We survey crops for growers and build our own field equipment. Our crews need an unmanned, battery-electric helicopter with one main rotor. It carries a multispectral camera over fields and takes off from a farm track, where there is no room for a runway. One person unloads it from a van, flies a field, changes the batteries and flies the next.

The camera is given: 94 × 63 × 46 mm, 230 g, 5 V and 4 W, with four M3 threads at 80 × 48 mm in the face that looks down. Our chargers set the voltage of the flight supply. A failure in the air must not leave the crew without control over people or roads.

| Need | Target or limit |
|---|---|
| Number built | 25 a year |
| Payload besides the camera | 2 kg, up to 80 mm tall, through a 3 g landing |
| Mass with camera, without that payload | 12 kg at most |
| Flight supply | 44.4 V nominal, 1,250 W in the hover without that payload |
| Hover at that power, a fifth of the charge left | 15 min or more |
| Rotor circle | 2.0 m across at most |
| Stowed in the van | 1.8 × 0.5 × 0.6 m at most |
| Camera's view | clear to 40° from the vertical |
| Drive power lost, or one control supply lost | pilot can still steer and land |
| Flight battery change | one person, no tools, 3 min |
| Weather | 0 to 40 °C, dust and dew, no rain |
| Parts and shop time, without camera | €9,000 an aircraft |

The designer's answer:

## What the flight asks for

I plan on 10.2 kg with the camera and 12.2 kg laden. A 3 g landing then puts 12.2 × 3 × 9.81 = 359 N on the gear and 60 N on the payload's mount.

Fifteen minutes at 1,250 W with a fifth left needs 1,250 × 0.25 / 0.8 = 391 Wh, or 8.8 Ah at 44.4 V. Two six-cell 10 Ah packs in series give 444 Wh.

The rotor is 1,760 mm across, on stock 790 mm blades. Its ideal hover power is 100^1.5 / √(2 × 1.225 × 2.43) = 410 W. A 1.2 m rotor would need 600 W before any losses.

## Where everything goes

| Choice | Taken | Rejected, and why |
|---|---|---|
| Main drive | one 8.6:1 gear stage | direct drive: the same motor type scaled to 8.6 times the torque weighs about 4 kg, not 0.47 kg |
| Tail drive | shaft geared to the mast | electric tail motor: it stops with the drive supply |
| Camera | nose box | belly: an 80 mm payload hangs 34 mm below the lenses and must stay 29 mm away from them |
| Flight packs | cases outside the frames | between the frames: side by side they take 92 mm, and the gap is 60 mm |
| Covers | printed | moulded: a €6,000 tool adds €240 to each of the first year's 25 |

Two 2 mm side plates, 60 mm apart inside, carry everything. The 2 kg payload hangs on a slotted plate under the mast and slides until the aircraft balances. With 60 N at mid-span, the plate sees 60 × 136 / 4 / 70.5 = 29 MPa across its slots, where 6061-T6 yields at about 240 MPa.

## Turning the rotor, and letting it turn alone

The rotor runs at 1,500 rpm (157 rad/s). Laden, the hover takes at most 1,250 × (12.2 / 10.2)^1.5 = 1,635 W, so its torque can't exceed 1,635 / 157 = 10.4 N m, against 12 N m rated. The controller's 85 A limit sets the peak: a 350 rpm/V motor gives 0.0273 N m/A, so 85 × 0.0273 × 112/13 = 20 N m.

A roller clutch rated at 28.5 N m sits inside the main gear. If the motor stops, the mast runs on and still drives the tail rotor. The motor slides in slots to set its mesh. The tail gears have fixed centres, so the large one is cut for 0.3 mm of backlash when cold.

## Holding the blades

A 240 g blade with its mass centre near 477 mm pulls 0.24 × 0.477 × 157² = 2.8 kN. Steel bushes carry the M5 bolt up to the blade root, so it works in double shear at 2,800 / 39 = 72 MPa. A thrust bearing and an M6 screw take the pull at each end of the spindle. The blades fold on their bolts for the van.

## Controls against their servos

| Axis | Needed | Available |
|---|---|---|
| Cyclic and elevator | 0.59 N m a blade at 12° pitch, or 21 N on its 28 mm arm; both blades' 42 N shared by three servos, 14 N each; 8° of cyclic adds about 11 N at the worst ball | 33 N cyclic, 32 N elevator at the rated 0.75 N m |
| Tail pitch | about 37 N on the slider at 24° | 0.35 / (0.007 × cos 29°) × 20/27 = 42 N rated there, 121 N at stall |

These are centrifugal moments for evenly spread blade mass. Air loads are still to be measured. The tail has little in hand at full pitch, where it should not stay long.

Two jointed followers turn the upper swashplate ring. The hinged A-link lifts the rear of the lower ring and stops it from turning.

## A long tail that must not whirl or swing

The torque tube turns at 1,500 × 104/22 = 7,090 rpm. With one middle bearing its spans are 470 mm and it whirls near 5,400 rpm, below running speed. Two bearings leave three spans of 313 mm and, on firm supports, about 12,000 rpm. Their rubber holders lower that, so it needs a run-up test.

At peak torque the tail pushes 20 / 1.044 = 19 N sideways. The 25 × 1 mm boom alone would bend 10 mm over its free 825 mm, so two braces steady it up to 330 mm from the tail shaft.

## Making 25 a year without moulds

| Pieces | Material | Process |
|---|---|---|
| Side frames | 7075 | laser-cut, seats reamed |
| Floor, trays, fin, boom plates | 6061 | laser-cut |
| Bearing blocks, bellcranks, links, tail case | 6061 | milled |
| Rotor hub, grips, swashplate rings | 7075 | turned and milled |
| Mast, spindle, cross shaft | 42CrMo4 | ground; mast and spindle hardened |
| Pinion, clutch sleeve | 16MnCr5 | turned, case-hardened; pinion hobbed |
| Main and tail drive gears | acetal | turned, hobbed |
| Boom, braces | 6061 tube | sawn; boom drilled and slotted |
| Skids | 5052 tube | bent |
| Bows, boom clamps, nose box, cases, hood | PA12 | sintered |

Laser-cut plates need flat shapes joined by tapped bars. Sintering lets the nose box carry its ribs, hinges and cable anchor in one piece. Blades, mitre gears, bearings, motor, servos, packs and radios are bought.

## Power and wiring

The flight packs feed the controller through a plug pulled by hand. Two separate 7.4 V packs feed servos and avionics, each through a fuse and a diode, so either keeps the controls alive. Looms are tied to slots in the frames and pass plates in grommets or through the frames' windows. The box loom enters through the nose box's rear wall. GPS and aerial cables run along a brace and the boom.

## Building and servicing

The mast's bearing blocks go on the port frame first, then the gear stack, mast, take-off and motor. The starboard frame closes the set. Landing gear, swashplate, controls and head follow, then the boom, the tail rotor and its controls, electronics, batteries and nose box. Main blades go on last.

In the field, two straps and the plugs free each flight pack with its case. Uneven pegs let the case back in one way round only.

## Check against the brief

| Target | Verdict |
|---|---|
| 2 kg payload | 97 mm under the plate's screws leaves 17 mm at rest; plate holds 3 g; whether the printed bows sink less than 17 mm at 3 g isn't shown: to be worked out, and the bows to be tested |
| 12 kg | met on the 10.2 kg estimate; to be weighed |
| 44.4 V, 1,250 W | voltage met; power to be tested |
| 15 min | 444 × 0.8 / 1,250 = 17 min; to be tested |
| 2.0 m circle | met, 1.76 m |
| Stowed size | met, 1.61 × 0.32 × 0.49 m, blades folded back |
| 40° view | met; the skid tips lie more than 50° off the vertical |
| Control after a failure | for lost drive power or one lost control pack, provided by clutch, geared tail and twin packs; to be flown. Missed for the single junction board, its 5 V supply, the autopilot, the receiver and every servo: each needs a backup |
| Battery change | no tools needed; time to be tested |
| Weather | lid gasket and gear backlash allow for it in the nose box and tail gears; the junction board lies open between the frames and must get a cover or coating; to be tested |
| €9,000 | not costed; served by stock blades, laser-cut plates and printed covers; parts and shop hours to be priced before release |
| 25 a year | no piece made in the shop needs its own mould |

Trade-offs and open points:

- The rotor discs clear each other by 16 mm in plan, which costs boom length. With a boom 100 mm shorter they would overlap by 84 mm, about 56 mm apart in height; 3.6° of downward flap would close that, and a strike there would cost the tail rotor. About 11° would still reach the boom, so the autopilot must bar full aft cyclic with negative collective. The extra length moves the balance (0.28 × 100 + 0.03 × 950) / 10.2 = 5.5 mm aft. The payload makes up for it 28 mm further forward in its slots; without the payload, the aircraft hovers about 1° more nose-up.
- The swashplate has no hard stops, so its limits also rest on the autopilot. A fault there could put a blade into the boom. That hazard stays open until mechanical stops limit the swashplate's tilt and travel.
- The crew cuts the main supply by pulling the main plug. A short between packs and plug would otherwise be left to the packs' own protection circuits, so each flight pack also has a 100 A fuse, above the controller's 85 A limit. If one blows in the air, the motor stops.
- By balance alone, about 0.85 kg of the payload could ride at the camera, (0.28 × 100 + 0.03 × 950) / 370 = 0.15 kg of it against the extra boom length. All 2 kg there would move the balance 2 × 370 / 12.2 = 61 mm forward. A payload mount at the camera isn't in the model yet.

design.py (build123d, millimetres) builds the pieces and their assembly, and ends with product, the parts list, where each made piece names the folder of its shop programs. Its other words: bodies: what moves as one, the first standing still; joins: how the copies of a body hold; joints: a tree, each at 0 in the pose drawn; stops: copies that meet at the end of a range; loops: pins that close a linkage; couples: gears, screws, belts and cables; order: each copy with the way it comes from, and how far; show: about six seconds of the product at work; yearly: how many are made in a year; spec: the ratings, loads, sizes and flows of such a product; drives: what moves each axis; tools: tool points with their payload; balances: it walks, flies, swims or balances; harnesses: wires and cables with their ends, holds and runs, cut to length. Part 1 of 4:

FILE: design.py
"""Unmanned agricultural survey helicopter: X to port, Y aft, Z up, the mast on the Z axis."""

import math
from collections import defaultdict, namedtuple
from itertools import cycle

from build123d import *


# Stations
ROTOR_R = 880
HUB_Z = 469
SWASH_Z = 380
BOOM_Z = 277
TAIL_Y = 1044  # the tail rotor's disc stays behind the main rotor's
TAIL_X = -62  # plane of the tail rotor
TAIL_R = 148
TAIL_LEAN = 10

# Fits and standard parts
PLAY = 0.03  # off a shaft that runs or slides
TIGHT = 0.04  # on a shaft that is pressed
NIP = 0.01  # off a seat whose bearing a shoulder or flange also holds, fit M6
END_FLOAT = 0.2  # off a stack that turns between two dowelled bearings
EDGE = 0.3  # lead-in
PITCH = {2: 0.4, 3: 0.5, 4: 0.7, 5: 0.8, 6: 1}
CLEAR = {2: 2.2, 3: 3.4, 4: 4.5, 5: 5.5}
CAP_HEAD = {2: 3.8, 3: 5.5, 4: 7}  # ISO 4762
BUTTON_HEAD = {3: (5.7, 1.65), 4: (7.6, 2.2), 5: (9.5, 2.75), 6: (10.5, 3.3)}  # ISO 7380
LOCK_NUT = {3: (5.5, 2.4, 4), 4: (7, 3.2, 5), 5: (8, 4.7, 6.2)}  # ISO 10511
WASHER_M3 = (7, 3.2, 0.5)  # ISO 7089
B6901, B6800, B6805, B686 = (12, 24, 6), (10, 19, 5), (25, 37, 7), (6, 13, 5)  # bore, outside, width
MR105, MR128, F10, F5 = (5, 10, 4), (8, 12, 3.5), (10, 18, 5.5), (5, 10, 4)
GE12, HF2016, F683 = (12, 22, 7), (20, 26, 16), (3, 7, 3)
PIN_D, PIN_WALL, PIN_TAPER, PIN_SLOT = 2, 0.4, 0.45, 0.24  # spring pin ISO 8752, fitted
DOWEL_D, DOWEL_L = 3, 8  # ISO 2338 m6
DOWEL_PRESS = DOWEL_D - 2 * NIP
INSERT_D = 4  # hole of a heat-set insert M3
END_THREAD = 8.5  # depth of the M3 that keeps a bearing on the end of its shaft
STANDOFF_D, STANDOFF_L = 4.2, 10  # self-clinching standoff M3

PLATE = 2
FRAME_IN = 30
FRAME_OUT = FRAME_IN + PLATE
FRAME_FRONT = -190
FLOOR_Z = 112
FRAME_OUTLINE = [(FRAME_FRONT, FLOOR_Z), (150, FLOOR_Z), (178, 158), (178, 178), (163, 192), (163, 222), (173, 240),
                 (192, 248), (196, 264), (194, 297), (160, 308), (96, 333), (58, 338), (30, 344), (-24, 344),
                 (-56, 333), (-136, 333), (-168, 324), (FRAME_FRONT, 309)]
FRAME_WINDOWS = [[(-53, 285), (-53, 263), (-47, 252), (47, 252), (53, 263), (53, 285)],  # gears
                 [(-44, 305), (-11, 305), (-11, 328), (-44, 328)],
                 [(82, 268), (105, 268), (105, 286), (82, 286)],
                 [(-157, 298), (-157, 317), (-168, 315), (-183, 305), (-183, 298)],
                 [(-183, 240), (-175, 240), (-175, 271), (-183, 271)],
                 [(-112, 128), (-26, 128), (-46, 180), (-112, 180)],
                 [(-8, 128), (62, 128), (82, 180), (-28, 180)],
                 [(82, 128), (140, 128), (154, 156), (150, 180), (102, 180)],
                 [(-160, 204), (-40, 204), (-40, 232), (-160, 232)],
                 [(32, 204), (98, 204), (98, 232), (32, 232)]]
BATTERY_PORT = (-163, 158)  # way of the battery leads
BATTERY_GROMMET, LOOM_GROMMET = (35, 28, 42, 2.2), (16, 12, 21, 2)  # hole, bore, flange across and thick
ACCESSORY_SCREWS = [(-174, 293), (-182, 279), (-146, 273), (-105, 324)]  # starboard, each with its lock nut
# Cable ties: place, and the slope of the run
FRONT_TIES = {"servo": ((-140, 245), 90), "pillar": ((-123, 168), 90)}
PORT_TIES = {**FRONT_TIES, "elevator": ((111, 276), 90), "rear": ((88, 192), 90)}
STARBOARD_TIES = {**FRONT_TIES, "riser": ((-167, 255), 90), "front pack": ((-34, 172), 90), "rear pack": ((82, 154), 0), "GPS": ((112, 191), 0), "aerial": ((150, 230), 55)}
BAR = 10  # cross bars, square
BAR_HOLE_X = 20
FRONT_BAR_Y = FRAME_FRONT + PLATE + BAR / 2
FRONT_BARS_Z = (289, 185, 138)
FRONT_PLATE_TOP = 300
TRAY_BARS_Y, TRAY_BAR_Z = (-145, -120), 292
FAN_Z, FAN_SIZE, FAN_HOLES = 262, 40, 32
LOOM_Z = 157  # way into the nose box
FLOOR_FRONT, FLOOR_REAR = -154, 132
# The 2 kg payload slides in two slots under the mast until the aircraft balances; beside the camera, 0.85 kg of it stay in trim
PAYLOAD_PLATE, PAYLOAD_Y, PAYLOAD_HOLES, PAYLOAD_SLOT, PAYLOAD_SLOT_X = (56, 152, 3), -20, (2 * BAR_HOLE_X, 136), (100, CLEAR[4]), 15

# Landing gear
TRACK = 304
SKID_D, SKID_WALL, SKID_Z = 12, 1, 9
SKID_REAR, SKID_RUN, SKID_BEND_R, SKID_RISE, SKID_TIP = 168, 434, 40, 24, 46
BOW_RAKE, BOW_W, BOW_FOOT = 30, 17, 24
BOWS = [(-177, 1), (115, -1), (142, -1)]  # foot, and the way that the crown leans
BOW_TOP = FLOOR_Z - PLATE
BOW_OUTER = [(40, BOW_TOP), (75, 107), (98, 98), (119, 81), (138, 55), (149, 31), (155, SKID_Z)]
BOW_INNER = [(40, 96), (73, 94.5), (93, 88.5), (113, 74.5), (132, 51), (143, 28), (148, SKID_Z)]

# Main drive
MODULE, HELIX, SHIFT, BACKLASH = 1, 10, 0.3, 0.08
TAIL_SHIFT = -0.2  # the plastic tail gears run on fixed centres, and grow when warm or damp
PINION_TEETH, MAIN_TEETH, TAIL_TEETH, TAKEOFF_TEETH = 13, 112, 104, 22
MOTOR_Y = -MODULE * (PINION_TEETH + MAIN_TEETH) / 2 / math.cos(math.radians(HELIX))
TAKEOFF_Y = MODULE * (TAIL_TEETH + TAKEOFF_TEETH) / 2
MAIN_GEAR_Z, MAIN_FACE, PINION_FACE = 273.5, 13, 15
TAIL_GEAR_Z, TAIL_FACE, TAKEOFF_FACE = 260, 6, 7
MAIN_HUB_R, MAIN_BOLT_R, TAIL_GEAR_HUB_R, TAIL_BOLT_R = 16.5, 21, 13, 17
MAST_D, MAST_BORE, MAST_FOOT, MAST_TOP = 12, 7, 234, 456
MAST_BLOCK = (34, 10)  # long, thick
MAST_BLOCKS = [(338, 1), (293, -1), (237, 1)]  # height, and the way that the seat opens
MAST_BLOCK_SCREW = 10
SHAFT_BLOCK, SHAFT_BLOCK_SCREW = (18, 8), 5
SHAFT_BLOCKS = [(MOTOR_Y, 258, 1), (TAKEOFF_Y, 245, 1), (TAKEOFF_Y, 299.5, -1)]
STACK_Z, GEAR_BOLT_Z, HUB_BOLT_Z = 242, 248, 442
MOTOR_Z, MOTOR_D, MOTOR_H, MOTOR_BOLT_R = 299, 52, 55, 15
MOUNT, MOUNT_SCREW, PINION_WAY = (38, 8), 12, 18
SHAFT_D = 6
MITRE_MODULE, MITRE_TEETH, MITRE_TOE, MITRE_PIN, MITRE_BACK = 1.5, 15, 8.3, 15.5, 18.5
TAKEOFF_PIN_Z = 253

# Swashplate and head
SWASH_R, SWASH_UPPER_R = 38, 23
SWASH_ARMS = (90, 210, 330)
HUB_HALF, HUB_BARREL_R = 27, 12
GRIP_ROOT, GRIP_WEB, GRIP_SLOT, BLADE_BOLT = 28, (33, 45), 62, 90
GRIP_CHEEK, GRIP_FLAT, GRIP_SEAT, GRIP_ARM_SCREWS = 13.5, 12, 48, (36, 42)
SHIM = 1
SPINDLE_HALF = GRIP_WEB[1] + F10[2] + SHIM + B6800[2]
PITCH_ARM_R = 28
FOLLOWER_Z, FOLLOWER_ARM, FOLLOWER_DROOP = 422, 25, 10
PIVOT_D, PIVOT_W, PIVOT_BUSH = 5, 6, 7  # bushed hinges: bore, width, bush length
ROOT, ROOT_PLAY = 12, 0.1  # stock blade root of the 800 class, on an M5 bolt; the fork is so much wider
CHEEK_BUSH_D, CHEEK_FLANGE = 9, 1
# Blade sections: place from the bolt, leading edge ahead of the bolt, chord, thickness
BLADE_ROWS = [(-16, 13, 34, 18), (42, 13, 34, 18), (60, 14, 40, 14), (82, 16, 52, 11), (104, 18, 60, 9.5),
              (125, 18, 62, 9), (722, 18, 62, 9), (755, 15, 57, 8), (775, 9, 48, 6.5), (ROTOR_R - BLADE_BOLT, 0, 35, 4.5)]
TRAILING_EDGE = 1

# Controls
BALL_D, BALL_STAND, BALL_FLAT, EYE_REACH, EYE_THREAD = 5.5, 4, 2.2, 15, 8.5
LINK_PLAY = 0.02  # in the balls, bushes and pins that set the pitch
CRANK_AT = (13, 316)  # cross shaft
CRANK_R, CRANK_ARM, CRANK_X = 14, 32, 50
CYCLIC_AT, WHEEL_R = (-99, 278), 10
ELEVATOR_AT, ELEVATOR_TILT, HORN_R, ELEVATOR_ARM_R, ELEVATOR_LEVER = (80, 318), 155, 11, 13, 28
LEVER_W = 14
RUDDER_AT, RUDDER_HORN_R = (140, 233), 7
RUDDER_BALL = (RUDDER_AT[0], RUDDER_AT[1] + RUDDER_HORN_R)
SERVO_CASE, SERVO_AXIS, SERVO_HOLES, SERVO_EAR, HORN_FACE = (40, 20), 10, (48, 10), 2.5, 18  # standard servo
SERVO_TRAVEL, RUDDER_TRAVEL = 30, 29
SERVO_LEAD = (-SERVO_AXIS - SERVO_CASE[0] / 2, 0, -16)
SPACER, LONG_SPACER = 8.5, 22

# Boom and tail
BOOM_D, BOOM_WALL, COLLAR_D, COLLAR_SCREW = 25, 1, 31, 18.5
BOOM_FRONT = TAKEOFF_Y + MITRE_BACK + 2
CASE_HALF, CASE_BLOCK, CASE_SLEEVE, CASE_SCREW = 15, 36, 60, (27, 8)  # tail gearcase, from the tail shaft
CASE_SLIDE = 1  # each way along the boom: the torque tube places the gearcase, which is then clamped
BOOM_REAR = TAIL_Y - CASE_BLOCK - CASE_SLIDE
BOOM_BLOCKS_Y, BOOM_BLOCK_SCREW, BOOM_BLOCK_EAR = (125, 183), 15, 20
# Two screws through frames, front block and boom into its plug set the mitres' mesh and level the tail shaft; a third clocks the tail case
BOOM_LOCK, CASE_LOCK, CASE_PAD, LOCK_HOLE = (BOOM_BLOCKS_Y[0], BOOM_Z), -46, 16.5, 3.1
TUBE_D, STUB_SHOULDER, STUB_PIN, STUB_END = 8, 27, 37, 47  # torque tube, from a mitre's apex
TUBE_BEARINGS_Y = (397, 710)  # three equal spans
CHEEK, CHEEK_SPACER, CHEEK_WAY = 3, 18, 10.5
SLIDER_X, YOKE_X = -34, -45
TAIL_CRANK_IN, TAIL_CRANK_OUT, TAIL_CRANK_Z = 20, CASE_SCREW[0], 258.5
TAIL_BALL, TAIL_GRIP_FLAT, TAIL_SLOT, TAIL_BOLT, TAIL_ROOT = 14, 7, 28, 38, 5
TAIL_LINK_T, TAIL_LINK_BORE = 2, 3.5
YOKE_FLAT = 9.8
TAIL_BLADE_ROWS = [(-7, 6, 15, 9), (12, 6, 15, 9), (22, 7, 24, 5.5), (34, 8, 30, 4.5), (98, 8, 29, 4), (TAIL_R - TAIL_BOLT, 5, 23, 3)]
BRACE_D, BRACE_FOOT, BRACE_HEAD, BRACE_PAD, BRACE_EYE, BRACE_NECK = 8, (168, 168), (714, 268), 18, 9, 20
SADDLES_Y, SADDLE_TOP, SADDLE_HOLE_X = (482, 572, 698), 17, 14
GUIDES_Y = (530, 800)
GPS_Y, GPS_D, GPS_HOLE_X, GPS_LEAD = 626, 50, 19, (-17, 11)
WHIP_AT = (-58, 472)
FIN_OUTLINE = [(-50, -22), (-42, 12), (-18, 25), (14, 32), (18, 26), (-6, 16), (-14, 8), (-14, -12), (2, -28),
               (44, -158), (22, -160)]
FIN_WINDOWS = [[(-36, -36), (-5, -36), (9, -79), (-13, -79)], [(-9, -87), (11, -87), (31, -146), (23, -146)]]

# Batteries, modem, nose box
CASE_IN, CASE_OUT, CASE_Y, CASE_L, CASE_H, CASE_R = 35.5, 90, -8, 276, 72, 8  # side cases
CASE_X, CASE_W = (CASE_IN + CASE_OUT) / 2, CASE_OUT - CASE_IN
FLIGHT_PACK, PACK_PAD = (46, 260, 58), 2
STRAP_W, STRAP_T, CASE_STRAPS_Y = 20, 1.2, (22, -122)
SHELF_Z, SHELF_T, SHELF_IN, SHELF_SCREWS_Y, SHELF_SCREW_Z = 198, 3, 37, (-160, -66, 62), 190
BLUE_PACK, BLUE_Y = (52, 72, 54), 13
MODEM_HOOD, MODEM_Y, MODEM = (44, 88, 49), -132, (39, 80, 30)
WALL = 2.5
BOX_W, BOX_L, BOX_Z, BOX_SEAM, BOX_TOP, BOX_R = 160, 222, 127, 196, 239, 6
BOX_Y = FRAME_FRONT - WALL - BOX_L / 2
PANEL, PANEL_Y, PANEL_RISE = (104, 194), 9, 4
LATCHES_Y, LATCH_Z = (76, -37), 215
HINGES_Y, HINGE_OUT, LID_OPEN = (-65, 65), 3.5, 105
CAMERA, CAMERA_Y, CAMERA_HOLES, LENS_PLATE = (94, 63, 46), -66, (80, 48), (62, 44)
TRAY, TRAY_Y, ISOLATORS, ISOLATOR = (130, 110), 38, (114, 94), 10
AUTOPILOT, AUTOPILOT_AT, AUTOPILOT_HOLES = (80, 70), (-12, -6), (72, 62)
RECEIVER, RECEIVER_X = (26, 44, 14), 48
JUNCTION, JUNCTION_Y, JUNCTION_HOLES, BOARD_T = (52, 120), -20, (44, 76), 1.6
ESC, ESC_Y, ESC_FEET = (54, 56, 34), -138, [(x, y) for x in (-18, 18) for y in (-20, 6)]
ESC_Z = TRAY_BAR_Z + BAR / 2 + PLATE
MAIN_PLUG_AT = Vector(4, -148, ESC_Z + 41)
ESC_HEAD, BULLETS_AT = 48, Vector(0, -132, ESC_Z + 44)  # the terminal head: battery socket in front, motor sockets behind
CHARGING_PLUG_AT, CHARGING_PLUG_WAY = Vector(-79, -169, 60), Vector(1, -1, -3).normalized()

# Plugs, from pin 1 on
GPS_PINS = ["GND", "+5V", "GPS_TX", "GPS_RX", "SCL", "SDA"]
MODEM_PINS = ["GND", "+5V", "MODEM_TX", "MODEM_RX"]
THROTTLE_PINS = ["GND", "ESC_TX", "PWM5"]
CAMERA_PINS, RECEIVER_PINS = ["GND", "+5V", "TRIGGER"], ["GND", "+5V", "RC_IN"]
LOOM_PINS = ["GND", "+5V", *GPS_PINS, *MODEM_PINS[2:], "SENSE1", "SENSE2", "ESC_TX", *(f"PWM{k}" for k in (5, 4, 3, 2, 1))]

X, Y, Z = Vector(1, 0, 0), Vector(0, 1, 0), Vector(0, 0, 1)
UP = (Align.CENTER, Align.CENTER, Align.MIN)
CUT = Mode.SUBTRACT
SIDES = (1, -1)


def housing(size):
    """The bore that a bearing is pressed into."""
    return size[1] - NIP


def bonded(size):
    """The bore that a bearing is set into with retaining compound, where no shoulder takes its thrust."""
    return size[1] + PLAY


def polar(radius, angle, centre=(0, 0)):
    return (centre[0] + radius * math.cos(math.radians(angle)), centre[1] + radius * math.sin(math.radians(angle)))


def heading(a, b):
    return math.degrees(math.atan2(b[1] - a[1], b[0] - a[0]))


def corners(size, centre=(0, 0)):
    return [(centre[0] + i * size[0] / 2, centre[1] + k * size[1] / 2) for i in SIDES for k in SIDES]


def ring_of(radius, count, first=0):
    return [polar(radius, first + 360 * k / count) for k in range(count)]


def at(point, z_dir=Z, x_dir=None):
    """The place of a piece: its origin, and the ways of its own Z and X."""
    return Location(Plane(origin=point, x_dir=x_dir, z_dir=z_dir))


def abeam(x, point, side=1, turn=0):
    """A place in the side view, the piece's Z athwartships."""
    return at((x, *point), X * side, (0, *polar(1, turn)))


# Each rod is tangent to both of its ball circles, so the push-pull pairs don't bind
ROD_SLOPE = heading(CYCLIC_AT, CRANK_AT)
ROD_SPREAD = 90 + math.degrees(math.asin((CRANK_R - WHEEL_R) / math.dist(CYCLIC_AT, CRANK_AT)))
HORN_ANGLE = heading(ELEVATOR_AT, CRANK_AT) + math.degrees(math.acos((HORN_R + ELEVATOR_ARM_R) / math.dist(ELEVATOR_AT, CRANK_AT)))
A_HINGE = Vector(0, CRANK_AT[0] + ELEVATOR_LEVER, CRANK_AT[1])
A_LINK = (Vector(0, SWASH_R, SWASH_Z) - A_HINGE).length
FOLLOWER_ELBOW = polar(FOLLOWER_ARM, -FOLLOWER_DROOP, (0, FOLLOWER_Z))
FOLLOWER_LINK = math.dist(FOLLOWER_ELBOW, (SWASH_UPPER_R, SWASH_Z))
BRACE_RUN = Vector(BRACE_PAD - FRAME_OUT, BRACE_HEAD[0] - BRACE_FOOT[0], BRACE_HEAD[1] - BRACE_FOOT[1])
BRACE_SPLAY = math.degrees(math.asin(-BRACE_RUN.X / BRACE_RUN.length))


# ---------------------------------------------------------------- features

Bore = namedtuple("Bore", "at along d depth kind")  # kind: drill, ream, tap (through), blind tap or insert


def bore(holes):
    """Holes; under a blind thread the tap drill goes two pitches further."""
    for hole in holes:
        with Locations(Plane(hole.at, z_dir=hole.along)):
            Cylinder(hole.d / 2, hole.depth, align=UP, mode=CUT)
            if hole.kind == "blind tap":
                Cylinder((hole.d - PITCH[hole.d]) / 2, hole.depth + 2 * PITCH[hole.d], align=UP, mode=CUT)


def turn(profile, mode=Mode.ADD):
    """Revolves a half section (radius, z) about Z."""
    with BuildSketch(Plane.XZ) as section:
        Polygon(*profile, align=None)
    revolve(section.sketch, Axis.Z, mode=mode)


def sleeve(outside, inside, length, edge=EDGE, start=0):
    """Half section of a bush or shaft with a lead-in at both ends."""
    r, end = outside / 2, start + length
    return [(inside / 2, start), (r - edge, start), (r, start + edge), (r, end - edge), (r - edge, end), (inside / 2, end)]


def turned(profile, holes=()):
    with BuildPart() as piece:
        turn(profile)
        bore(holes)
    return piece.part


def rounded(points, radius):
    """A polygon with round corners."""
    area = sum(a[0] * b[1] - a[1] * b[0] for a, b in zip(points, [*points[1:], points[0]]))
    with BuildSketch() as outline:
        Polygon(*(points if area > 0 else points[::-1]), align=None)
        fillet(outline.vertices(), radius)
    return outline.sketch


def lever(a, ra, b, rb):
    """Two circles and the tangents between them."""
    way, lean = heading(a, b), math.degrees(math.acos((ra - rb) / math.dist(a, b)))
    with BuildSketch() as outline:
        with BuildLine():
            ThreePointArc(polar(ra, way + lean, a), polar(ra, way + 180, a), polar(ra, way - lean, a))
            Line(polar(ra, way - lean, a), polar(rb, way - lean, b))
            ThreePointArc(polar(rb, way - lean, b), polar(rb, way, b), polar(rb, way + lean, b))
            Line(polar(rb, way + lean, b), polar(ra, way + lean, a))
        make_face()
    return outline.sketch


def block(x, y, z, mode=Mode.ADD):
    """A box between two values of each axis."""
    with Locations(tuple(sum(span) / 2 for span in (x, y, z))):
        Box(*(abs(b - a) for a, b in (x, y, z)), mode=mode)


def post(point, along, d, length, mode=Mode.ADD):
    with Locations(Plane(point, z_dir=along)):
        Cylinder(d / 2, length, align=UP, mode=mode)


def pad(size, radius, z, centre=(0, 0), mode=Mode.ADD, plane=Plane.XY):
    """A rounded rectangle between two heights over a plane."""
    with BuildSketch(plane.offset(z[0])) as outline:
        with Locations(centre):
            RectangleRounded(size[0], size[1], radius)
    extrude(outline.sketch, z[1] - z[0], mode=mode)


def pierce(points, d):
    """Round holes in a sketch."""
    with Locations(*points):
        Circle(d / 2, mode=CUT)


def tooth_angle(radius, pitch_r, thickness, pressure):
    """Half the angle that an involute tooth takes at a radius."""
    roll = math.acos(min(pitch_r * math.cos(pressure) / radius, 1))
    return math.degrees(thickness / 2 / pitch_r + math.tan(pressure) - pressure - math.tan(roll) + roll)


def tip_radius(teeth, helix=0, shift=0):
    return MODULE * (teeth / 2 / math.cos(math.radians(helix)) + 1 + shift)


def toothed(teeth, face, helix=0, shift=0):
    """A disc with involute teeth, its middle plane at z = 0 with a tooth on +X."""
    slant = math.cos(math.radians(helix))
    pitch_r, pressure = MODULE * teeth / 2 / slant, math.atan(math.tan(math.radians(20)) / slant)
    thickness = MODULE * (math.pi / 2 / slant + 2 * shift * math.tan(pressure)) - BACKLASH
    tip = tip_radius(teeth, helix, shift)
    root = tip - 2.25 * MODULE
    flank = [(r, tooth_angle(r, pitch_r, thickness, pressure)) for r in (root + (tip - root) * k / 5 for k in range(6))]
    edges, step = [], 360 / teeth
    for k in range(teeth):
        rise, fall = [polar(r, k * step - a) for r, a in flank], [polar(r, k * step + a) for r, a in flank[::-1]]
        edges += [Edge.make_spline([Vector(p) for p in rise]), Edge.make_three_point_arc(rise[-1], polar(tip, k * step), fall[0]),
                  Edge.make_spline([Vector(p) for p in fall]), Edge.make_line(fall[-1], polar(root, (k + 1) * step - flank[0][1]))]
    twist = math.degrees(face * math.tan(math.radians(helix)) / pitch_r)
    section = Pos(0, 0, -face / 2) * Rot(0, 0, -twist / 2) * Face(Wire(edges))
    return Solid.extrude_linear_with_rotation(section, (0, 0, 0), Z * face, twist) if helix else Solid.extrude(section, Z * face)


# ---------------------------------------------------------------- frame

def servo_holes(centre, tilt):
    return [tuple(Vector(centre) + Vector(p).rotate(Axis.Z, tilt))[:2] for p in corners(SERVO_HOLES, (-SERVO_AXIS, 0))]


BOW_BARS_Y = [foot + way * BOW_RAKE for foot, way in BOWS]
PAYLOAD_BARS_Y = [PAYLOAD_Y + s * PAYLOAD_HOLES[1] / 2 for s in SIDES]
BAR_POINTS = [(FRONT_BAR_Y, z) for z in FRONT_BARS_Z] + [(y, FLOOR_Z + BAR / 2) for y in BOW_BARS_Y + PAYLOAD_BARS_Y]
TRAY_BAR_POINTS = [(y, TRAY_BAR_Z) for y in TRAY_BARS_Y]
MAST_BLOCK_POINTS = [(s * MAST_BLOCK_SCREW, z) for z, _ in MAST_BLOCKS for s in SIDES]
TAKEOFF_POINTS = [(y + s * SHAFT_BLOCK_SCREW, z) for y, z, _ in SHAFT_BLOCKS[1:] for s in SIDES]
MOTOR_POINTS = [(MOTOR_Y + s * apart, z) for apart, z in ((MOUNT_SCREW, MOTOR_Z - MOUNT[1] / 2), (SHAFT_BLOCK_SCREW, SHAFT_BLOCKS[0][1])) for s in SIDES]
BOOM_BLOCK_POINTS = [(y, BOOM_Z + s * BOOM_BLOCK_SCREW) for y in BOOM_BLOCKS_Y for s in SIDES]
# A dowel in each end of a block sets its bearing's place; the shaft squares the block before it is screwed tight
MAST_DOWELS, TAKEOFF_DOWELS = [(0, z) for z, _ in MAST_BLOCKS], [(y, z) for y, z, _ in SHAFT_BLOCKS[1:]]
FRAME_HOLES = [Bore((*CRANK_AT, PLATE), -Z, housing(MR105), PLATE, "ream"), Bore((*BOOM_LOCK, PLATE), -Z, LOCK_HOLE, PLATE, "drill"),
               *[Bore((*p, PLATE), -Z, DOWEL_D, PLATE, "ream") for p in MAST_DOWELS + TAKEOFF_DOWELS]]


def side_frame(servos, windows, holes, ties):
    """A side plate, its X and Y the aircraft's Y and Z."""
    with BuildPart() as frame:
        with BuildSketch():
            add(rounded(FRAME_OUTLINE, 6))
            for window in FRAME_WINDOWS:
                add(rounded(window, 3), mode=CUT)
            pierce(BAR_POINTS + TRAY_BAR_POINTS + MAST_BLOCK_POINTS + TAKEOFF_POINTS + BOOM_BLOCK_POINTS + [BRACE_FOOT], CLEAR[3])
            with Locations(*MOTOR_POINTS):  # slots that set the mesh
                SlotOverall(5, CLEAR[3], mode=CUT)
            pierce([(BOOM_BLOCKS_Y[0] + BOOM_BLOCK_EAR, BOOM_Z - COLLAR_SCREW)], 9)  # way to the boom's pinch screw
            pierce([BATTERY_PORT], BATTERY_GROMMET[0])
            for centre, tilt in servos:
                pierce(servo_holes(centre, tilt), CLEAR[3])
            for centre, tilt in windows:
                with Locations(polar(-SERVO_AXIS, tilt, centre)):
                    RectangleRounded(SERVO_CASE[0] + 0.6, SERVO_CASE[1] + 0.6, 1, rotation=tilt, mode=CUT)
                with Locations(polar(SERVO_LEAD[0], tilt, centre)):  # notch for the servo's lead
                    SlotOverall(12, 4, rotation=tilt, mode=CUT)
            for points, d in holes:
                pierce(points, d)
            with Locations(*[Location(point, slope) for point, slope in ties.values()]):
                with GridLocations(0, 6, 1, 2):
                    SlotOverall(4.5, 2, mode=CUT)
        extrude(amount=PLATE)
        bore(FRAME_HOLES)
    return frame.part


def make_port_frame():
    servos = [(CYCLIC_AT, ROD_SLOPE), (RUDDER_AT, 0)]
    return side_frame(servos, servos, [], PORT_TIES)


def make_starboard_frame():
    servos = [(CYCLIC_AT, ROD_SLOPE), (ELEVATOR_AT, ELEVATOR_TILT)]
    reaches = [([ELEVATOR_AT], 16), ([RUDDER_BALL], 6)]
    return side_frame(servos, servos[:1], reaches + [([(y, SHELF_SCREW_Z) for y in SHELF_SCREWS_Y] + ACCESSORY_SCREWS, CLEAR[3])], STARBOARD_TIES)


def frame_threads(apart):
    """Threads for the frame screws in both ends of a block."""
    return [Bore((s * FRAME_IN, y, 0), -X * s, 3, 7, "blind tap") for s in SIDES for y in sorted({-apart, apart})]


DOWEL_HOLES = [Bore((s * FRAME_IN, 0, 0), -X * s, DOWEL_PRESS, 12, "ream") for s in SIDES]  # they run out into the lightening holes
MAST_BLOCK_HOLES = frame_threads(MAST_BLOCK_SCREW) + DOWEL_HOLES
SHAFT_BLOCK_HOLES = frame_threads(SHAFT_BLOCK_SCREW) + DOWEL_HOLES
MOTOR_BOLTS = ring_of(MOTOR_BOLT_R, 4, 45)  # motor face: four M4 on a 30 mm circle
MOTOR_MOUNT_HOLES = frame_threads(MOUNT_SCREW) + [Bore((*p, MOUNT[1] / 2), -Z, CLEAR[4], MOUNT[1], "drill") for p in MOTOR_BOLTS]
CROSS_BAR_HOLES = frame_threads(0) + [Bore((s * BAR_HOLE_X, 0, BAR / 2), -Z, 3, BAR, "tap") for s in SIDES]


def bearing_block(size, bearing, holes):
    """A lightened block between the frames, with a shouldered bearing seat."""
    length, thick = size
    with BuildPart() as piece:
        with BuildSketch(Plane.XY.offset(-thick / 2)):
            RectangleRounded(2 * FRAME_IN, length, 1.5)
            Circle(bearing[1] / 2 - 1.5, mode=CUT)
            pierce([(s * (bearing[1] / 2 + 8), 0) for s in SIDES], 9)
        extrude(amount=thick)
        post((0, 0, thick / 2), -Z, housing(bearing), bearing[2], CUT)
        bore(holes)
    return piece.part


def make_mast_block():
    return bearing_block(MAST_BLOCK, B6901, MAST_BLOCK_HOLES)


def make_shaft_block():
    return bearing_block(SHAFT_BLOCK, B686, SHAFT_BLOCK_HOLES)


def make_motor_mount():
    with BuildPart() as mount:
        pad((2 * FRAME_IN, MOUNT[0]), 1.5, (-MOUNT[1] / 2, MOUNT[1] / 2))
        Hole(PINION_WAY / 2)
        bore(MOTOR_MOUNT_HOLES)
    return mount.part


def make_cross_bar():
    with BuildPart() as bar:
        Box(2 * FRAME_IN, BAR, BAR)
        bore(CROSS_BAR_HOLES)
    return bar.part


POST_STUD = 9
CANOPY_POST = [(0, -POST_STUD), (1.1, -POST_STUD), (1.5, 0.4 - POST_STUD), (1.5, 0), (4, 0), (4, 5), (3, 15), (3, 19), (2, 20), (0, 20)]


def make_canopy_post():
    return turned(CANOPY_POST)


# The heads of the screws that close a side case are its pegs in the floor plate; the rear pair stands closer, so it fits one way round only
CASE_PEGS = [(s * x, end * (CASE_L / 2 - 4)) for x, end in ((19, -1), (10, 1)) for s in SIDES]


def make_floor_plate():
    with BuildPart() as floor:
        with BuildSketch():
            with Locations((0, (FLOOR_FRONT + FLOOR_REAR) / 2)):
                RectangleRounded(2 * CASE_OUT, FLOOR_REAR - FLOOR_FRONT, CASE_R)
            with Locations(*[(s * CASE_X, y) for s in SIDES for y in (-78, -22, 72)], (0, -111)):
                RectangleRounded(32, 46, 6, mode=CUT)
            with Locations(*[(s * (CASE_IN - 1.25), y) for s in SIDES for y in CASE_STRAPS_Y]):
                RectangleRounded(2.5, STRAP_W + 3, 1, mode=CUT)
            pierce([(s * BAR_HOLE_X, y) for s in SIDES for y in BOW_BARS_Y + PAYLOAD_BARS_Y], CLEAR[3])
            pierce([(s * CASE_X + x, CASE_Y + y) for s in SIDES for x, y in CASE_PEGS], CAP_HEAD[3] + 0.5)
        extrude(amount=PLATE)
        bore(FLOOR_HOLES)
    return floor.part


FLOOR_HOLES = [Bore((*p, PLATE), -Z, STANDOFF_D, PLATE, "drill") for p in corners(JUNCTION_HOLES, (0, JUNCTION_Y))]
AVIONICS_TRAY_HOLES = [Bore((*p, PLATE), -Z, STANDOFF_D, PLATE, "drill") for p in corners(AUTOPILOT_HOLES, AUTOPILOT_AT)]


def make_payload_plate():
    with BuildPart() as plate:
        with BuildSketch():
            RectangleRounded(*PAYLOAD_PLATE[:2], 6)
            with GridLocations(2 * PAYLOAD_SLOT_X, 0, 2, 1):
                SlotOverall(*PAYLOAD_SLOT, rotation=90, mode=CUT)
            pierce(corners(PAYLOAD_HOLES), CLEAR[3])
        extrude(amount=PAYLOAD_PLATE[2])
    return plate.part


def make_front_plate():
    with BuildSketch() as grille:
        for outer, inner in ((19, 13.5), (11, 5)):
            Circle(outer)
            Circle(inner, mode=CUT)
        for angle in (45, -45):
            Rectangle(FAN_SIZE, 2.5, rotation=angle, mode=CUT)
    with BuildPart() as plate:
        with BuildSketch():
            with Locations((0, (FLOOR_Z + FRONT_PLATE_TOP) / 2)):
                RectangleRounded(2 * FRAME_IN - 0.6, FRONT_PLATE_TOP - FLOOR_Z, 2)
            with Locations((0, FAN_Z)):
                add(grille.sketch, mode=CUT)
            pierce([(0, LOOM_Z)], LOOM_GROMMET[0])
            pierce([(s * BAR_HOLE_X, z) for s in SIDES for z in FRONT_BARS_Z] + corners((FAN_HOLES, FAN_HOLES), (0, FAN_Z)), CLEAR[3])
        extrude(amount=PLATE)
    return plate.part


def make_controller_tray():
    with BuildPart() as tray:
        with BuildSketch():
            RectangleRounded(ESC[0], ESC[1], 4)
            RectangleRounded(22, 36, 5, mode=CUT)
            pierce(ESC_FEET + [(s * BAR_HOLE_X, y - ESC_Y) for s in SIDES for y in TRAY_BARS_Y], CLEAR[3])
        extrude(amount=PLATE)
    return tray.part


# ---------------------------------------------------------------- landing gear

BOW_BOSS = 10.2
BOW_HOLES = [Bore((s * (TRACK / 2 - BOW_BOSS), 0, SKID_Z), X * s, INSERT_D, 5, "insert") for s in SIDES]


def make_bow():
    rise = Vector(0, BOW_RAKE, BOW_TOP - SKID_Z)
    raked = Plane((0, 0, SKID_Z), X, X.cross(rise))
    outer, inner = ([(x, (z - SKID_Z) * rise.length / rise.Z) for x, z in line] for line in (BOW_OUTER, BOW_INNER))
    with BuildPart() as bow:
        with BuildSketch(Pos(0, -BOW_W / 2, 0) * raked.location):
            with BuildLine():
                for line in (outer, inner):
                    Spline(*line, tangents=((1, 0), polar(1, -78)))
                Line(outer[-1], inner[-1])
                mirror(about=Plane.YZ)
                for (x, z), *_ in (outer, inner):
                    Line((-x, z), (x, z))
            make_face()
        extrude(amount=BOW_W, dir=Y)
        fillet([edge for edge in bow.edges() if edge.length > 2 * BOW_W], 2)
        for s in SIDES:
            foot = (s * TRACK / 2, -BOW_FOOT / 2, SKID_Z)
            post(foot, Y, 2 * SKID_Z, BOW_FOOT)
            post((s * TRACK / 2, 0, SKID_Z), -X * s, 2 * INSERT_D, BOW_BOSS)
            post(foot, Y, SKID_D + 0.2, BOW_FOOT, CUT)
            post((s * BAR_HOLE_X, BOW_RAKE, BOW_TOP), -Z, CLEAR[3], 16, CUT)
        bore(BOW_HOLES)
    return bow.part


SKID_KNEE = polar(SKID_BEND_R, -90 - SKID_RISE, (-SKID_RUN, SKID_BEND_R))
SKID_END = polar(SKID_TIP, 180 - SKID_RISE, SKID_KNEE)
SKID_PLUG = [(0, -8), (4.5, -8), (4.95, -7), (4.95, 0), (6.5, 0), (6.5, 2), (5, 3.5), (0, 3.5)]


def make_skid():
    with BuildPart() as skid:
        with BuildLine(Plane.YZ):
            Line((0, 0), (-SKID_RUN, 0))
            RadiusArc((-SKID_RUN, 0), SKID_KNEE, SKID_BEND_R)
            Line(SKID_KNEE, SKID_END)
        with BuildSketch(Plane.XZ):
            Circle(SKID_D / 2)
            Circle(SKID_D / 2 - SKID_WALL, mode=CUT)
        sweep()
    return skid.part


def make_skid_plug():
    return turned(SKID_PLUG)


# ---------------------------------------------------------------- main drive

def cross_hole(z, radius, d, kind="drill"):
    return Bore((radius, 0, z), -X, d, 2 * radius, kind)


MAST = sleeve(MAST_D - PLAY, MAST_BORE, MAST_TOP - MAST_FOOT, 0.6)
MAST_HOLES = [cross_hole(z - MAST_FOOT, MAST_D / 2 + EDGE, 4.1) for z in (GEAR_BOLT_Z, HUB_BOLT_Z)]
MAST_COLLAR = [(MAST_D / 2, 0), (7.5, 0), (7.5, 1), (10, 1), (10.5, 1.5), (10.5, 8), (10, 8.5), (MAST_D / 2, 8.5)]
MAST_COLLAR_HOLES = [Bore((s * 10.5, 0, 4.7), -X * s, 4, 5.5, "tap") for s in SIDES]
CLUTCH_RACE = (HF2016[0] - 0.005) / 2  # h5, as the roller clutch asks
NECK_D, NECK_L = 16, 21  # of the sleeve, under the tail gear hub
CLUTCH_NECK = (NECK_D - PLAY) / 2
CLUTCH_SLEEVE = [(MAST_D / 2, END_FLOAT), (7.5, END_FLOAT), (CLUTCH_NECK, END_FLOAT + 0.5), (CLUTCH_NECK, NECK_L - 0.2), (8.2, NECK_L), (9.5, NECK_L),
                 (CLUTCH_RACE, NECK_L + 0.5), (CLUTCH_RACE, 43.4), (10.6, 44), (12.5, 44), (12.5, 45.4), (7.5, 45.4), (7.5, 46), (MAST_D / 2, 46)]
CLUTCH_SLEEVE_HOLES = [cross_hole(GEAR_BOLT_Z - STACK_Z, CLUTCH_RACE + EDGE, 4.1)]
TAIL_GEAR_HUB = [(NECK_D / 2, 0.5), (10.5, 0.5), (11, 1), (11, 11), (21, 11), (21, 15), (TAIL_GEAR_HUB_R, 15), (TAIL_GEAR_HUB_R, NECK_L - 0.5),
                 (TAIL_GEAR_HUB_R - 0.5, NECK_L), (NECK_D / 2 + 0.5, NECK_L), (NECK_D / 2, NECK_L - 0.5)]
TAIL_BOLTS, MAIN_BOLTS = ring_of(TAIL_BOLT_R, 4, 45), ring_of(MAIN_BOLT_R, 6)
GEAR_BOLT_SEAT = 9.5
TAIL_GEAR_HUB_HOLES = [cross_hole(GEAR_BOLT_Z - STACK_Z, GEAR_BOLT_SEAT, 4.1)] + [Bore((*p, 11), Z, 3, 4, "tap") for p in TAIL_BOLTS]
MAIN_HUB_FOOT, CLUTCH_BUSH_L = -10.3, 3.3
CLUTCH_BORE = HF2016[1] - TIGHT  # a drawn cup that carries torque in light metal, R6
MAIN_HUB_TOP = MAIN_HUB_FOOT + HF2016[2] + 2 * CLUTCH_BUSH_L
MAIN_GEAR_HUB = [(CLUTCH_BORE / 2, MAIN_HUB_FOOT), (MAIN_HUB_R - 0.5, MAIN_HUB_FOOT), (MAIN_HUB_R, MAIN_HUB_FOOT + 0.5), (MAIN_HUB_R, 3.5), (25, 3.5),
                 (25, 7.5), (MAIN_HUB_R, 7.5), (MAIN_HUB_R, MAIN_HUB_TOP - 0.5), (MAIN_HUB_R - 0.5, MAIN_HUB_TOP), (CLUTCH_BORE / 2, MAIN_HUB_TOP)]
MAIN_GEAR_HUB_HOLES = [Bore((*p, 7.5), -Z, 3, 4, "tap") for p in MAIN_BOLTS]
BUSH_BORE = HF2016[0] + 0.05  # E7, as the race has its full size and the bush closes when it is pressed in
BUSH_MOUTH = [(10.8, CLUTCH_BUSH_L), (BUSH_BORE / 2, 2.5)]  # clears the blend under the sleeve's flange
CLUTCH_BUSH = sleeve(CLUTCH_BORE + TIGHT, BUSH_BORE, CLUTCH_BUSH_L)[:-1] + BUSH_MOUTH
MAIN_GEAR_WEB = [(50, -MAIN_FACE / 2), (48, -1.5), (MAIN_HUB_R + 0.05, -1.5), (MAIN_HUB_R + 0.05, 3.5), (49, 3.5), (50, MAIN_FACE / 2)]
MAIN_GEAR_HOLES = [Bore((*p, 3.5), -Z, CLEAR[3], 5, "drill") for p in MAIN_BOLTS]
MAIN_WINDOWS, MAIN_WINDOW_D = ring_of(36, 8), 19
TAIL_GEAR_WEB = [(TAIL_GEAR_HUB_R + 0.05, -TAIL_FACE / 2), (TAIL_GEAR_HUB_R + 0.05, 1), (45, 1), (46, TAIL_FACE / 2)]
TAIL_GEAR_HOLES = [Bore((*p, 1), -Z, CLEAR[3], 4, "drill") for p in TAIL_BOLTS]
TAIL_WINDOWS, TAIL_WINDOW_D = ring_of(33, 8), 17
PINION_HUB = [(0, PINION_FACE / 2), (5.5, PINION_FACE / 2), (5.5, 15), (5, 15.5), (0, 15.5)]
PINION_HOLES = [Bore((5.5, 0, 11.5), -X, 4, 3.5, "tap")]
TAKEOFF_FOOT = END_FLOAT - 11
TAKEOFF_HUB = [(0, TAKEOFF_FOOT), (4, TAKEOFF_FOOT), (4, TAKEOFF_FOOT + 0.5), (7, TAKEOFF_FOOT + 0.5), (7, -TAKEOFF_FACE / 2), (0, -TAKEOFF_FACE / 2)]
TAKEOFF_GEAR_HOLES = [Bore((0, 7, TAKEOFF_PIN_Z - TAIL_GEAR_Z), -Y, PIN_D, 14, "ream")]
MITRE_PIN_HOLE = cross_hole(MITRE_PIN, SHAFT_D / 2, PIN_D, "ream")
TAKEOFF_SHAFT = sleeve(SHAFT_D - PLAY, 0, 56.5, start=-33)
TAKEOFF_SHAFT_HOLES = [MITRE_PIN_HOLE, cross_hole(TAKEOFF_PIN_Z - BOOM_Z, SHAFT_D / 2, PIN_D, "ream")]
MITRE_BLANK = [(0, MITRE_TOE), (6.4, MITRE_TOE), (8, 6.7), (12.3, 10.2), (9.3, 13.2), (6, 13.2), (6, 18), (4, 18), (4, MITRE_BACK), (0, MITRE_BACK)]
MITRE_HOLES = [Bore((0, 0, MITRE_BACK), -Z, SHAFT_D, MITRE_BACK - MITRE_TOE, "ream"), cross_hole(MITRE_PIN, 6, PIN_D, "ream")]


def make_mast():
    return turned(MAST, MAST_HOLES)


def make_mast_collar():
    return turned(MAST_COLLAR, MAST_COLLAR_HOLES)


def make_clutch_sleeve():
    return turned(CLUTCH_SLEEVE, CLUTCH_SLEEVE_HOLES)


def make_clutch_bush():
    return turned(CLUTCH_BUSH)


def make_main_gear_hub():
    return turned(MAIN_GEAR_HUB, MAIN_GEAR_HUB_HOLES)


def make_tail_gear_hub():
    with BuildPart() as hub:
        turn(TAIL_GEAR_HUB)
        for s in SIDES:  # seats of the cross bolt and its nut
            block((s * GEAR_BOLT_SEAT, s * 12), (-8, 8), (0, 10.5), CUT)
        bore(TAIL_GEAR_HUB_HOLES)
    return hub.part


def gear_wheel(teeth, web, windows, window_d, holes):
    with BuildPart() as gear:
        add(teeth)
        turn([(0, web[0][1]), *web, (0, web[-1][1])], CUT)
        with Locations(*windows):
            Cylinder(window_d / 2, MAIN_FACE, mode=CUT)
        with Locations(*[hole.at for hole in holes]):
            Cylinder(CLEAR[3] / 2, MAIN_FACE, mode=CUT)
    return gear.part


def make_main_gear():
    return gear_wheel(toothed(MAIN_TEETH, MAIN_FACE, HELIX, -SHIFT), MAIN_GEAR_WEB, MAIN_WINDOWS, MAIN_WINDOW_D, MAIN_GEAR_HOLES)


def make_tail_drive_gear():
    return gear_wheel(toothed(TAIL_TEETH, TAIL_FACE, shift=TAIL_SHIFT), TAIL_GEAR_WEB, TAIL_WINDOWS, TAIL_WINDOW_D, TAIL_GEAR_HOLES)


def small_gear(teeth, hub, holes):
    with BuildPart() as gear:
        add(teeth)
        turn(hub)
        Hole(SHAFT_D / 2)
        bore(holes)
    return gear.part


def make_pinion():
    return small_gear(toothed(PINION_TEETH, PINION_FACE, -HELIX, SHIFT), PINION_HUB, PINION_HOLES)


def make_takeoff_gear():
    return small_gear(toothed(TAKEOFF_TEETH, TAKEOFF_FACE), TAKEOFF_HUB, TAKEOFF_GEAR_HOLES)


def make_takeoff_shaft():
    return turned(TAKEOFF_SHAFT, TAKEOFF_SHAFT_HOLES)


def make_mitre_gear():
    """A straight mitre gear, the apex of its cones at the origin."""
    cone = MITRE_MODULE * MITRE_TEETH / math.sqrt(2)
    thickness, half_step = math.pi * MITRE_MODULE / 2 - 2 * BACKLASH, math.degrees(math.pi * MITRE_MODULE / 2 / cone)
    radii = [cone + MITRE_MODULE * k for k in (-1.25, -0.6, 0, 0.6, 1.15)]
    flank = [polar(r, half_step - tooth_angle(r, cone, thickness, math.radians(20)), (-cone, 0)) for r in radii]
    with BuildPart() as gap:
        for size in (0.55, 1.1):
            with BuildSketch(Plane((X + Z).normalized() * cone * size, X - Z, X + Z)):
                with BuildLine():
                    left, right = ([(u * size, s * v * size) for u, v in flank] for s in SIDES)
                    Spline(*left)
                    Spline(*right)
                    Line(left[0], right[0])
                    Line(left[-1], right[-1])
                make_face()
        loft(ruled=True)
    with BuildPart() as gear:
        turn(MITRE_BLANK)
        with PolarLocations(0, MITRE_TEETH, 180 / MITRE_TEETH):
            add(gap.part, mode=CUT)
        bore(MITRE_HOLES)
    return gear.part


# ---------------------------------------------------------------- swashplate and head

SWASH_SEAT = -5.5  # top of the bearing between the rings
SWASH_POST = SWASH_R - BALL_STAND
LOWER_RING = [(17, -14), (20.5, -14), (21, -13.5), (21, -11), (25, -11), (SWASH_POST + 0.3, -3.5), (SWASH_POST + 0.3, 3.5), (29, 3.5), (29, -2.5),
              (25.5, SWASH_SEAT), (bonded(B6805) / 2, SWASH_SEAT), (bonded(B6805) / 2, SWASH_SEAT - B6805[2]), (17, SWASH_SEAT - B6805[2])]
LOWER_RING_HOLES = [Bore((*polar(SWASH_POST, a), 0), -Vector(polar(1, a)), 2, 5.5, "tap") for a in SWASH_ARMS]
UPPER_FLAT, SWASH_SPIGOT = SWASH_UPPER_R - BALL_STAND, (B6805[0] - PLAY) / 2
BALL_SEAT_R = bonded(GE12) / 2
UPPER_RING = [(10.25, -12.5), (12.2, -12.5), (SWASH_SPIGOT, -12.2), (SWASH_SPIGOT, SWASH_SEAT), (14, SWASH_SEAT), (14, -3.5), (19.3, -3.5),
              (19.3, 3), (17, 4.5), (BALL_SEAT_R, 4.5), (BALL_SEAT_R, -GE12[2] / 2), (10.25, -GE12[2] / 2)]
UPPER_RING_HOLES = [Bore((*p, 0), -Vector(p).normalized(), 2, 5, "blind tap") for p in ring_of(UPPER_FLAT, 4)]
HUB_STEM = [(MAST_D / 2, -53), (12, -53), (13, -52), (13, -42), (10, -39), (12, -15), (15, -12), (30, -12), (30, HUB_BARREL_R), (0, HUB_BARREL_R), (0, -1), (MAST_D / 2, -1)]
HUB_BOLT_SEAT, HUB_SPOT, SPINDLE_WAY = 9.5, 11, 13
DAMPER_D, DAMPER_L = 16, 10
# Each damper floats on two O-rings, squeezed by 15%, and meets the hub at 1 degree of teeter
DAMPER_FLOAT, DAMPER_CORD, DAMPER_GROOVE, DAMPER_GROOVES_Z = 0.5, 2, (12.6, 2.4), (2.8, 7.2)
ROTOR_HUB_HOLES = [cross_hole(HUB_BOLT_Z - HUB_Z, HUB_BOLT_SEAT, 4.1)] + [Bore((0, s * HUB_BARREL_R, FOLLOWER_Z - HUB_Z), -Y * s, 3, 7, "tap") for s in SIDES]
DAMPER = sleeve(DAMPER_D - 2 * DAMPER_FLOAT, B6800[0], DAMPER_L)
SPINDLE = sleeve(B6800[0] - PLAY, 0, 2 * SPINDLE_HALF, start=-SPINDLE_HALF)
SPINDLE_HOLES = [Bore((0, 0, s * SPINDLE_HALF), -Z * s, 6, 13, "blind tap") for s in SIDES]
GRIP_END, GRIP_BORE = BLADE_BOLT + 11, housing(B6800) / 2
MAIN_GRIP = [(GRIP_BORE, GRIP_ROOT), (12, GRIP_ROOT), (13, GRIP_ROOT + 1), (13, GRIP_SEAT), (15, 60), (15, GRIP_END), (GRIP_BORE, GRIP_END),
             (GRIP_BORE, GRIP_WEB[1]), (6, GRIP_WEB[1]), (6, GRIP_WEB[0] + 0.5), (8, GRIP_WEB[0] + 0.5), (8, GRIP_WEB[0]), (GRIP_BORE, GRIP_WEB[0])]
MAIN_GRIP_HOLES = [Bore((0, GRIP_CHEEK, BLADE_BOLT), -Y, CHEEK_BUSH_D, 2 * GRIP_CHEEK, "ream")] + [Bore((-GRIP_FLAT, 0, z), X, 3, 7, "tap") for z in GRIP_ARM_SCREWS]
ARM_FOOT = GRIP_FLAT + 5
PITCH_ARM_HOLES = [Bore((x, -GRIP_FLAT, 0), -Y, CLEAR[3], ARM_FOOT - GRIP_FLAT, "drill") for x in GRIP_ARM_SCREWS] + [Bore((BALL_STAND, -PITCH_ARM_R, 0), X, 2, 5, "blind tap")]
FOLLOWER_FACE, ELBOW_FACE = HUB_BARREL_R + 0.1, PIVOT_W / 2 + 0.1
FOLLOWER_ARM_HOLES = [Bore((0, FOLLOWER_FACE + PIVOT_W, 0), -Y, PIVOT_D, PIVOT_W, "ream"), Bore((FOLLOWER_ARM, ELBOW_FACE, 0), Y, 3, 6, "blind tap")]
PIVOT_R = (PIVOT_D - 2 * PLAY) / 2
HINGE_BUSH = [(1.55, 0), (PIVOT_R - 0.2, 0), (PIVOT_R, 0.2), (PIVOT_R, PIVOT_W + 0.2), (3.5, PIVOT_W + 0.2), (3.5, PIVOT_BUSH), (1.55, PIVOT_BUSH)]


def swash_star():
    """The lower ring with its three arms, from above."""
    with BuildSketch() as star:
        Circle(21.5)
        with PolarLocations(SWASH_POST / 2, 3, SWASH_ARMS[0]):
            Rectangle(SWASH_POST, 7)
        fillet([v for v in star.vertices() if Vector(v).length < 22], 5)
    return star.sketch

def make_lower_swash_ring():
    with BuildPart() as ring:
        turn(LOWER_RING)
        extrude(swash_star(), 15, both=True, mode=Mode.INTERSECT)
        bore(LOWER_RING_HOLES)
    return ring.part


def make_upper_swash_ring():
    with BuildPart() as ring:
        turn(UPPER_RING)
        Box(2 * UPPER_FLAT, 2 * UPPER_FLAT, 30, mode=Mode.INTERSECT)
        bore(UPPER_RING_HOLES)
    return ring.part


def make_rotor_hub():
    with BuildPart() as hub:
        turn(HUB_STEM)
        with BuildSketch(Plane.YZ):
            Circle(HUB_BARREL_R)
            Rectangle(2 * HUB_BARREL_R, 60, align=(Align.CENTER, Align.MAX))
        extrude(amount=HUB_HALF, both=True, mode=Mode.INTERSECT)
        post((-HUB_HALF, 0, 0), X, SPINDLE_WAY, 2 * HUB_HALF, CUT)
        for s in SIDES:
            post((s * HUB_HALF, 0, 0), -X * s, DAMPER_D, DAMPER_L, CUT)
            post((s * HUB_BOLT_SEAT, 0, HUB_BOLT_Z - HUB_Z), X * s, HUB_SPOT, 5, CUT)
        bore(ROTOR_HUB_HOLES)
    return hub.part


def make_damper():
    floor, width = DAMPER_GROOVE
    with BuildPart() as damper:
        turn(DAMPER)
        with Locations(*[(0, 0, z - width / 2) for z in DAMPER_GROOVES_Z]):
            add(tube(DAMPER_D, floor, width), mode=CUT)
    return damper.part


def make_spindle():
    return turned(SPINDLE, SPINDLE_HOLES)


def fork_outline(start, half, bolt, end_r):
    """A grip from above: full width to the start of its fork, then tapered round the blade bolt."""
    with BuildSketch() as outline:
        add(lever((0, start), half, (0, bolt), end_r))
        with Locations((0, start)):
            Rectangle(2 * half, start, align=(Align.CENTER, Align.MAX))
    return outline.sketch


def make_main_grip():
    with BuildPart() as grip:
        turn(MAIN_GRIP)
        extrude(Plane.XZ * fork_outline(GRIP_SLOT, 15.5, BLADE_BOLT, 10.8), GRIP_CHEEK, both=True, mode=Mode.INTERSECT)
        pad((ROOT + ROOT_PLAY, 100), 3, (-16, 16), (0, GRIP_SLOT + 50), CUT, Plane.YZ)
        block((-16, -GRIP_FLAT), (-9, 9), (GRIP_ROOT, GRIP_SEAT), CUT)  # seat of the pitch arm
        bore(MAIN_GRIP_HOLES)
    return grip.part


def make_pitch_arm():
    near, far = PITCH_ARM_R - 4, PITCH_ARM_R + 4
    outline = [(47, GRIP_FLAT), (29, GRIP_FLAT), (12, near), (BALL_STAND, near), (BALL_STAND, far), (13, far), (31.5, ARM_FOOT), (47, ARM_FOOT)]
    with BuildPart() as arm:
        with BuildSketch() as plan:
            Polygon(*[(x, -y) for x, y in outline], align=None)
            fillet([v for v in plan.vertices() if 10 < v.X < 40], 3.5)
        extrude(amount=4, both=True)
        bore(PITCH_ARM_HOLES)
    return arm.part


def make_follower_arm():
    back, end = FOLLOWER_FACE + PIVOT_W, FOLLOWER_ARM + 4.5
    outline = [(-4.5, FOLLOWER_FACE), (12, FOLLOWER_FACE), (20.5, ELBOW_FACE), (end, ELBOW_FACE), (end, 12), (16, back), (-4.5, back)]
    with BuildPart() as arm:
        with BuildSketch() as plan:
            Polygon(*outline, align=None)
            fillet([v for v in plan.vertices() if v.X > 0 and v.Y > 10], 3.5)
        extrude(amount=4, both=True)
        bore(FOLLOWER_ARM_HOLES)
    return arm.part


def stud_hole(length):
    """The thread for the stud of a ball end, in a link of this length."""
    return Bore((0, 0, length - EYE_REACH), -Z, 3, 9, "blind tap")


FOLLOWER_LINK_HOLES = [cross_hole(0, PIVOT_W / 2, PIVOT_D, "ream"), stud_hole(FOLLOWER_LINK)]
A_LEG = LEVER_W / 2 + 0.1
A_LINK_HOLES = [cross_hole(0, A_LEG + PIVOT_W, PIVOT_D, "ream"), stud_hole(A_LINK)]


def make_follower_link():
    top = FOLLOWER_LINK - EYE_REACH
    with BuildPart() as link:
        with BuildSketch(Plane.YZ):
            add(lever((0, 0), 4.5, (0, top + 1), 3))
            with Locations((0, top + 3)):
                Rectangle(8, 6, mode=CUT)
        extrude(amount=PIVOT_W / 2, both=True)
        bore(FOLLOWER_LINK_HOLES)
    return link.part


def make_a_link():
    top, out = A_LINK - EYE_REACH, A_LEG + PIVOT_W
    with BuildPart() as link:
        with BuildSketch(Plane.XZ):
            Polygon((out, -4.5), (out, 8), (3.5, top), (-3.5, top), (-out, 8), (-out, -4.5), align=None)
            add(rounded([(A_LEG, -10), (A_LEG, 9), (0, top - 2), (-A_LEG, 9), (-A_LEG, -10)], 2.2), mode=CUT)
        extrude(amount=4, both=True)
        bore(A_LINK_HOLES)
    return link.part


def make_hinge_bush():
    return turned(HINGE_BUSH)


def aerofoil(share, thickness):
    """Half the thickness of a symmetric NACA section with a blunt trailing edge, at a share of its chord."""
    shape = 0.2969 * share**0.5 - 0.126 * share - 0.3516 * share**2 + 0.2843 * share**3 - 0.1036 * share**4
    return 5 * thickness * shape + share * TRAILING_EDGE / 2


def blade(rows, root, root_r, hole):
    """A blade along X from its bolt, the leading edge toward -Y, with a flat, round-ended root."""
    shares = [(k / 12) ** 2 for k in range(13)]
    with BuildPart() as piece:
        for x, lead, chord, thickness in rows:
            upper = [(u * chord - lead, aerofoil(u, thickness)) for u in shares]
            points = [Vector(p) for p in upper[::-1] + [(y, -z) for y, z in upper[1:]]]
            with BuildSketch(Plane.YZ.offset(x)):
                make_face([Edge.make_spline(points, parameters=list(range(len(points)))), Edge.make_line(points[-1], points[0])])
        loft(ruled=True)
        with BuildSketch():
            Circle(root_r)
            Polygon((0, -root_r), (30, -60), (ROTOR_R, -60), (ROTOR_R, 60), (90, 60), (0, root_r), align=None)
        extrude(amount=root / 2, both=True, mode=Mode.INTERSECT)
        Cylinder(hole / 2, root, mode=CUT)
    return piece.part


CHEEK_BUSH_L, CHEEK_BUSH_R = GRIP_CHEEK - (ROOT + ROOT_PLAY) / 2, (CHEEK_BUSH_D - PLAY) / 2
CHEEK_BUSH = [(2.55, -CHEEK_BUSH_L), (CHEEK_BUSH_R - EDGE, -CHEEK_BUSH_L), (CHEEK_BUSH_R, EDGE - CHEEK_BUSH_L), (CHEEK_BUSH_R, 0),
              (6.5, 0), (6.5, CHEEK_FLANGE), (2.55, CHEEK_FLANGE)]


def make_main_blade():
    """Sold in matched pairs; spar, nose weight and root bush lie inside the skin"""
    return blade(BLADE_ROWS, ROOT, 15.5, 5.1)


def make_cheek_bush():
    """Carries the blade bolt across the grip's bore up to the root, so that the bolt works in double shear."""
    return turned(CHEEK_BUSH)


# ---------------------------------------------------------------- controls

LEVER_T, CRANK_HUB = 4, 10
CRANK_BALLS = [polar(CRANK_R, ROD_SLOPE + s * ROD_SPREAD) for s in SIDES] + [(-CRANK_ARM, 0)]
BEARING_FACE = FRAME_OUT + 0.8  # outer face of the cross shaft's flanged bearings
ARM_HUB = CRANK_X - CRANK_HUB - BEARING_FACE
ARM_PIN, ARM_WEB = 2.2, (0.4, 4.2)
CROSS_SHAFT = sleeve(MR105[0] - PLAY, 0, 2 * CRANK_X, start=-CRANK_X)
CROSS_SHAFT_ENDS = [Bore((0, 0, s * CRANK_X), -Z * s, 3, END_THREAD, "blind tap") for s in SIDES]
CROSS_SHAFT_HOLES = [Bore((*polar(2.5, a), z), -Vector(polar(1, a)), PIN_D, 5, "ream") for a, z in ((90, 0), (HORN_ANGLE + 90, -BEARING_FACE - ARM_PIN))]
CRANK_SPACER = sleeve(6.6, MR105[0], ARM_HUB, 0.1)
ELEVATOR_ARM_HOLES = [Bore((0, 0, ARM_HUB), -Z, MR105[0], ARM_HUB, "ream"), Bore((ELEVATOR_ARM_R, 0, ARM_WEB[1]), -Z, 2, ARM_WEB[1], "tap"), Bore((0, 5, ARM_PIN), -Y, PIN_D, 10, "ream")]
ELEVATOR_LEVER_HOLES = [Bore((0, 0, LEVER_W / 2), -Z, MR105[0], LEVER_W, "ream"), Bore((ELEVATOR_LEVER, 0, LEVER_W / 2), -Z, 3, LEVER_W, "tap"), Bore((0, 5.5, 0), -Y, PIN_D, 11, "ream")]


def bellcrank_holes(side):
    return [Bore((y, side * z, -LEVER_T), Z, 2, LEVER_T, "tap") for y, z in CRANK_BALLS]


def make_port_bellcrank():
    with BuildPart() as crank:
        with BuildSketch() as web:
            for ball in CRANK_BALLS:
                add(lever((0, 0), 7, ball, 3.5))
            fillet([v for v in web.vertices() if 7.1 < Vector(v).length < 12], 4)
        extrude(amount=-LEVER_T)
        post((0, 0, 0), -Z, 13, CRANK_HUB)
        Hole(bonded(MR105) / 2)
        bore(bellcrank_holes(1))
    return crank.part


def make_starboard_bellcrank():
    with BuildPart() as crank:
        add(make_port_bellcrank())
        mirror(about=Plane.XZ, mode=Mode.REPLACE)
    return crank.part
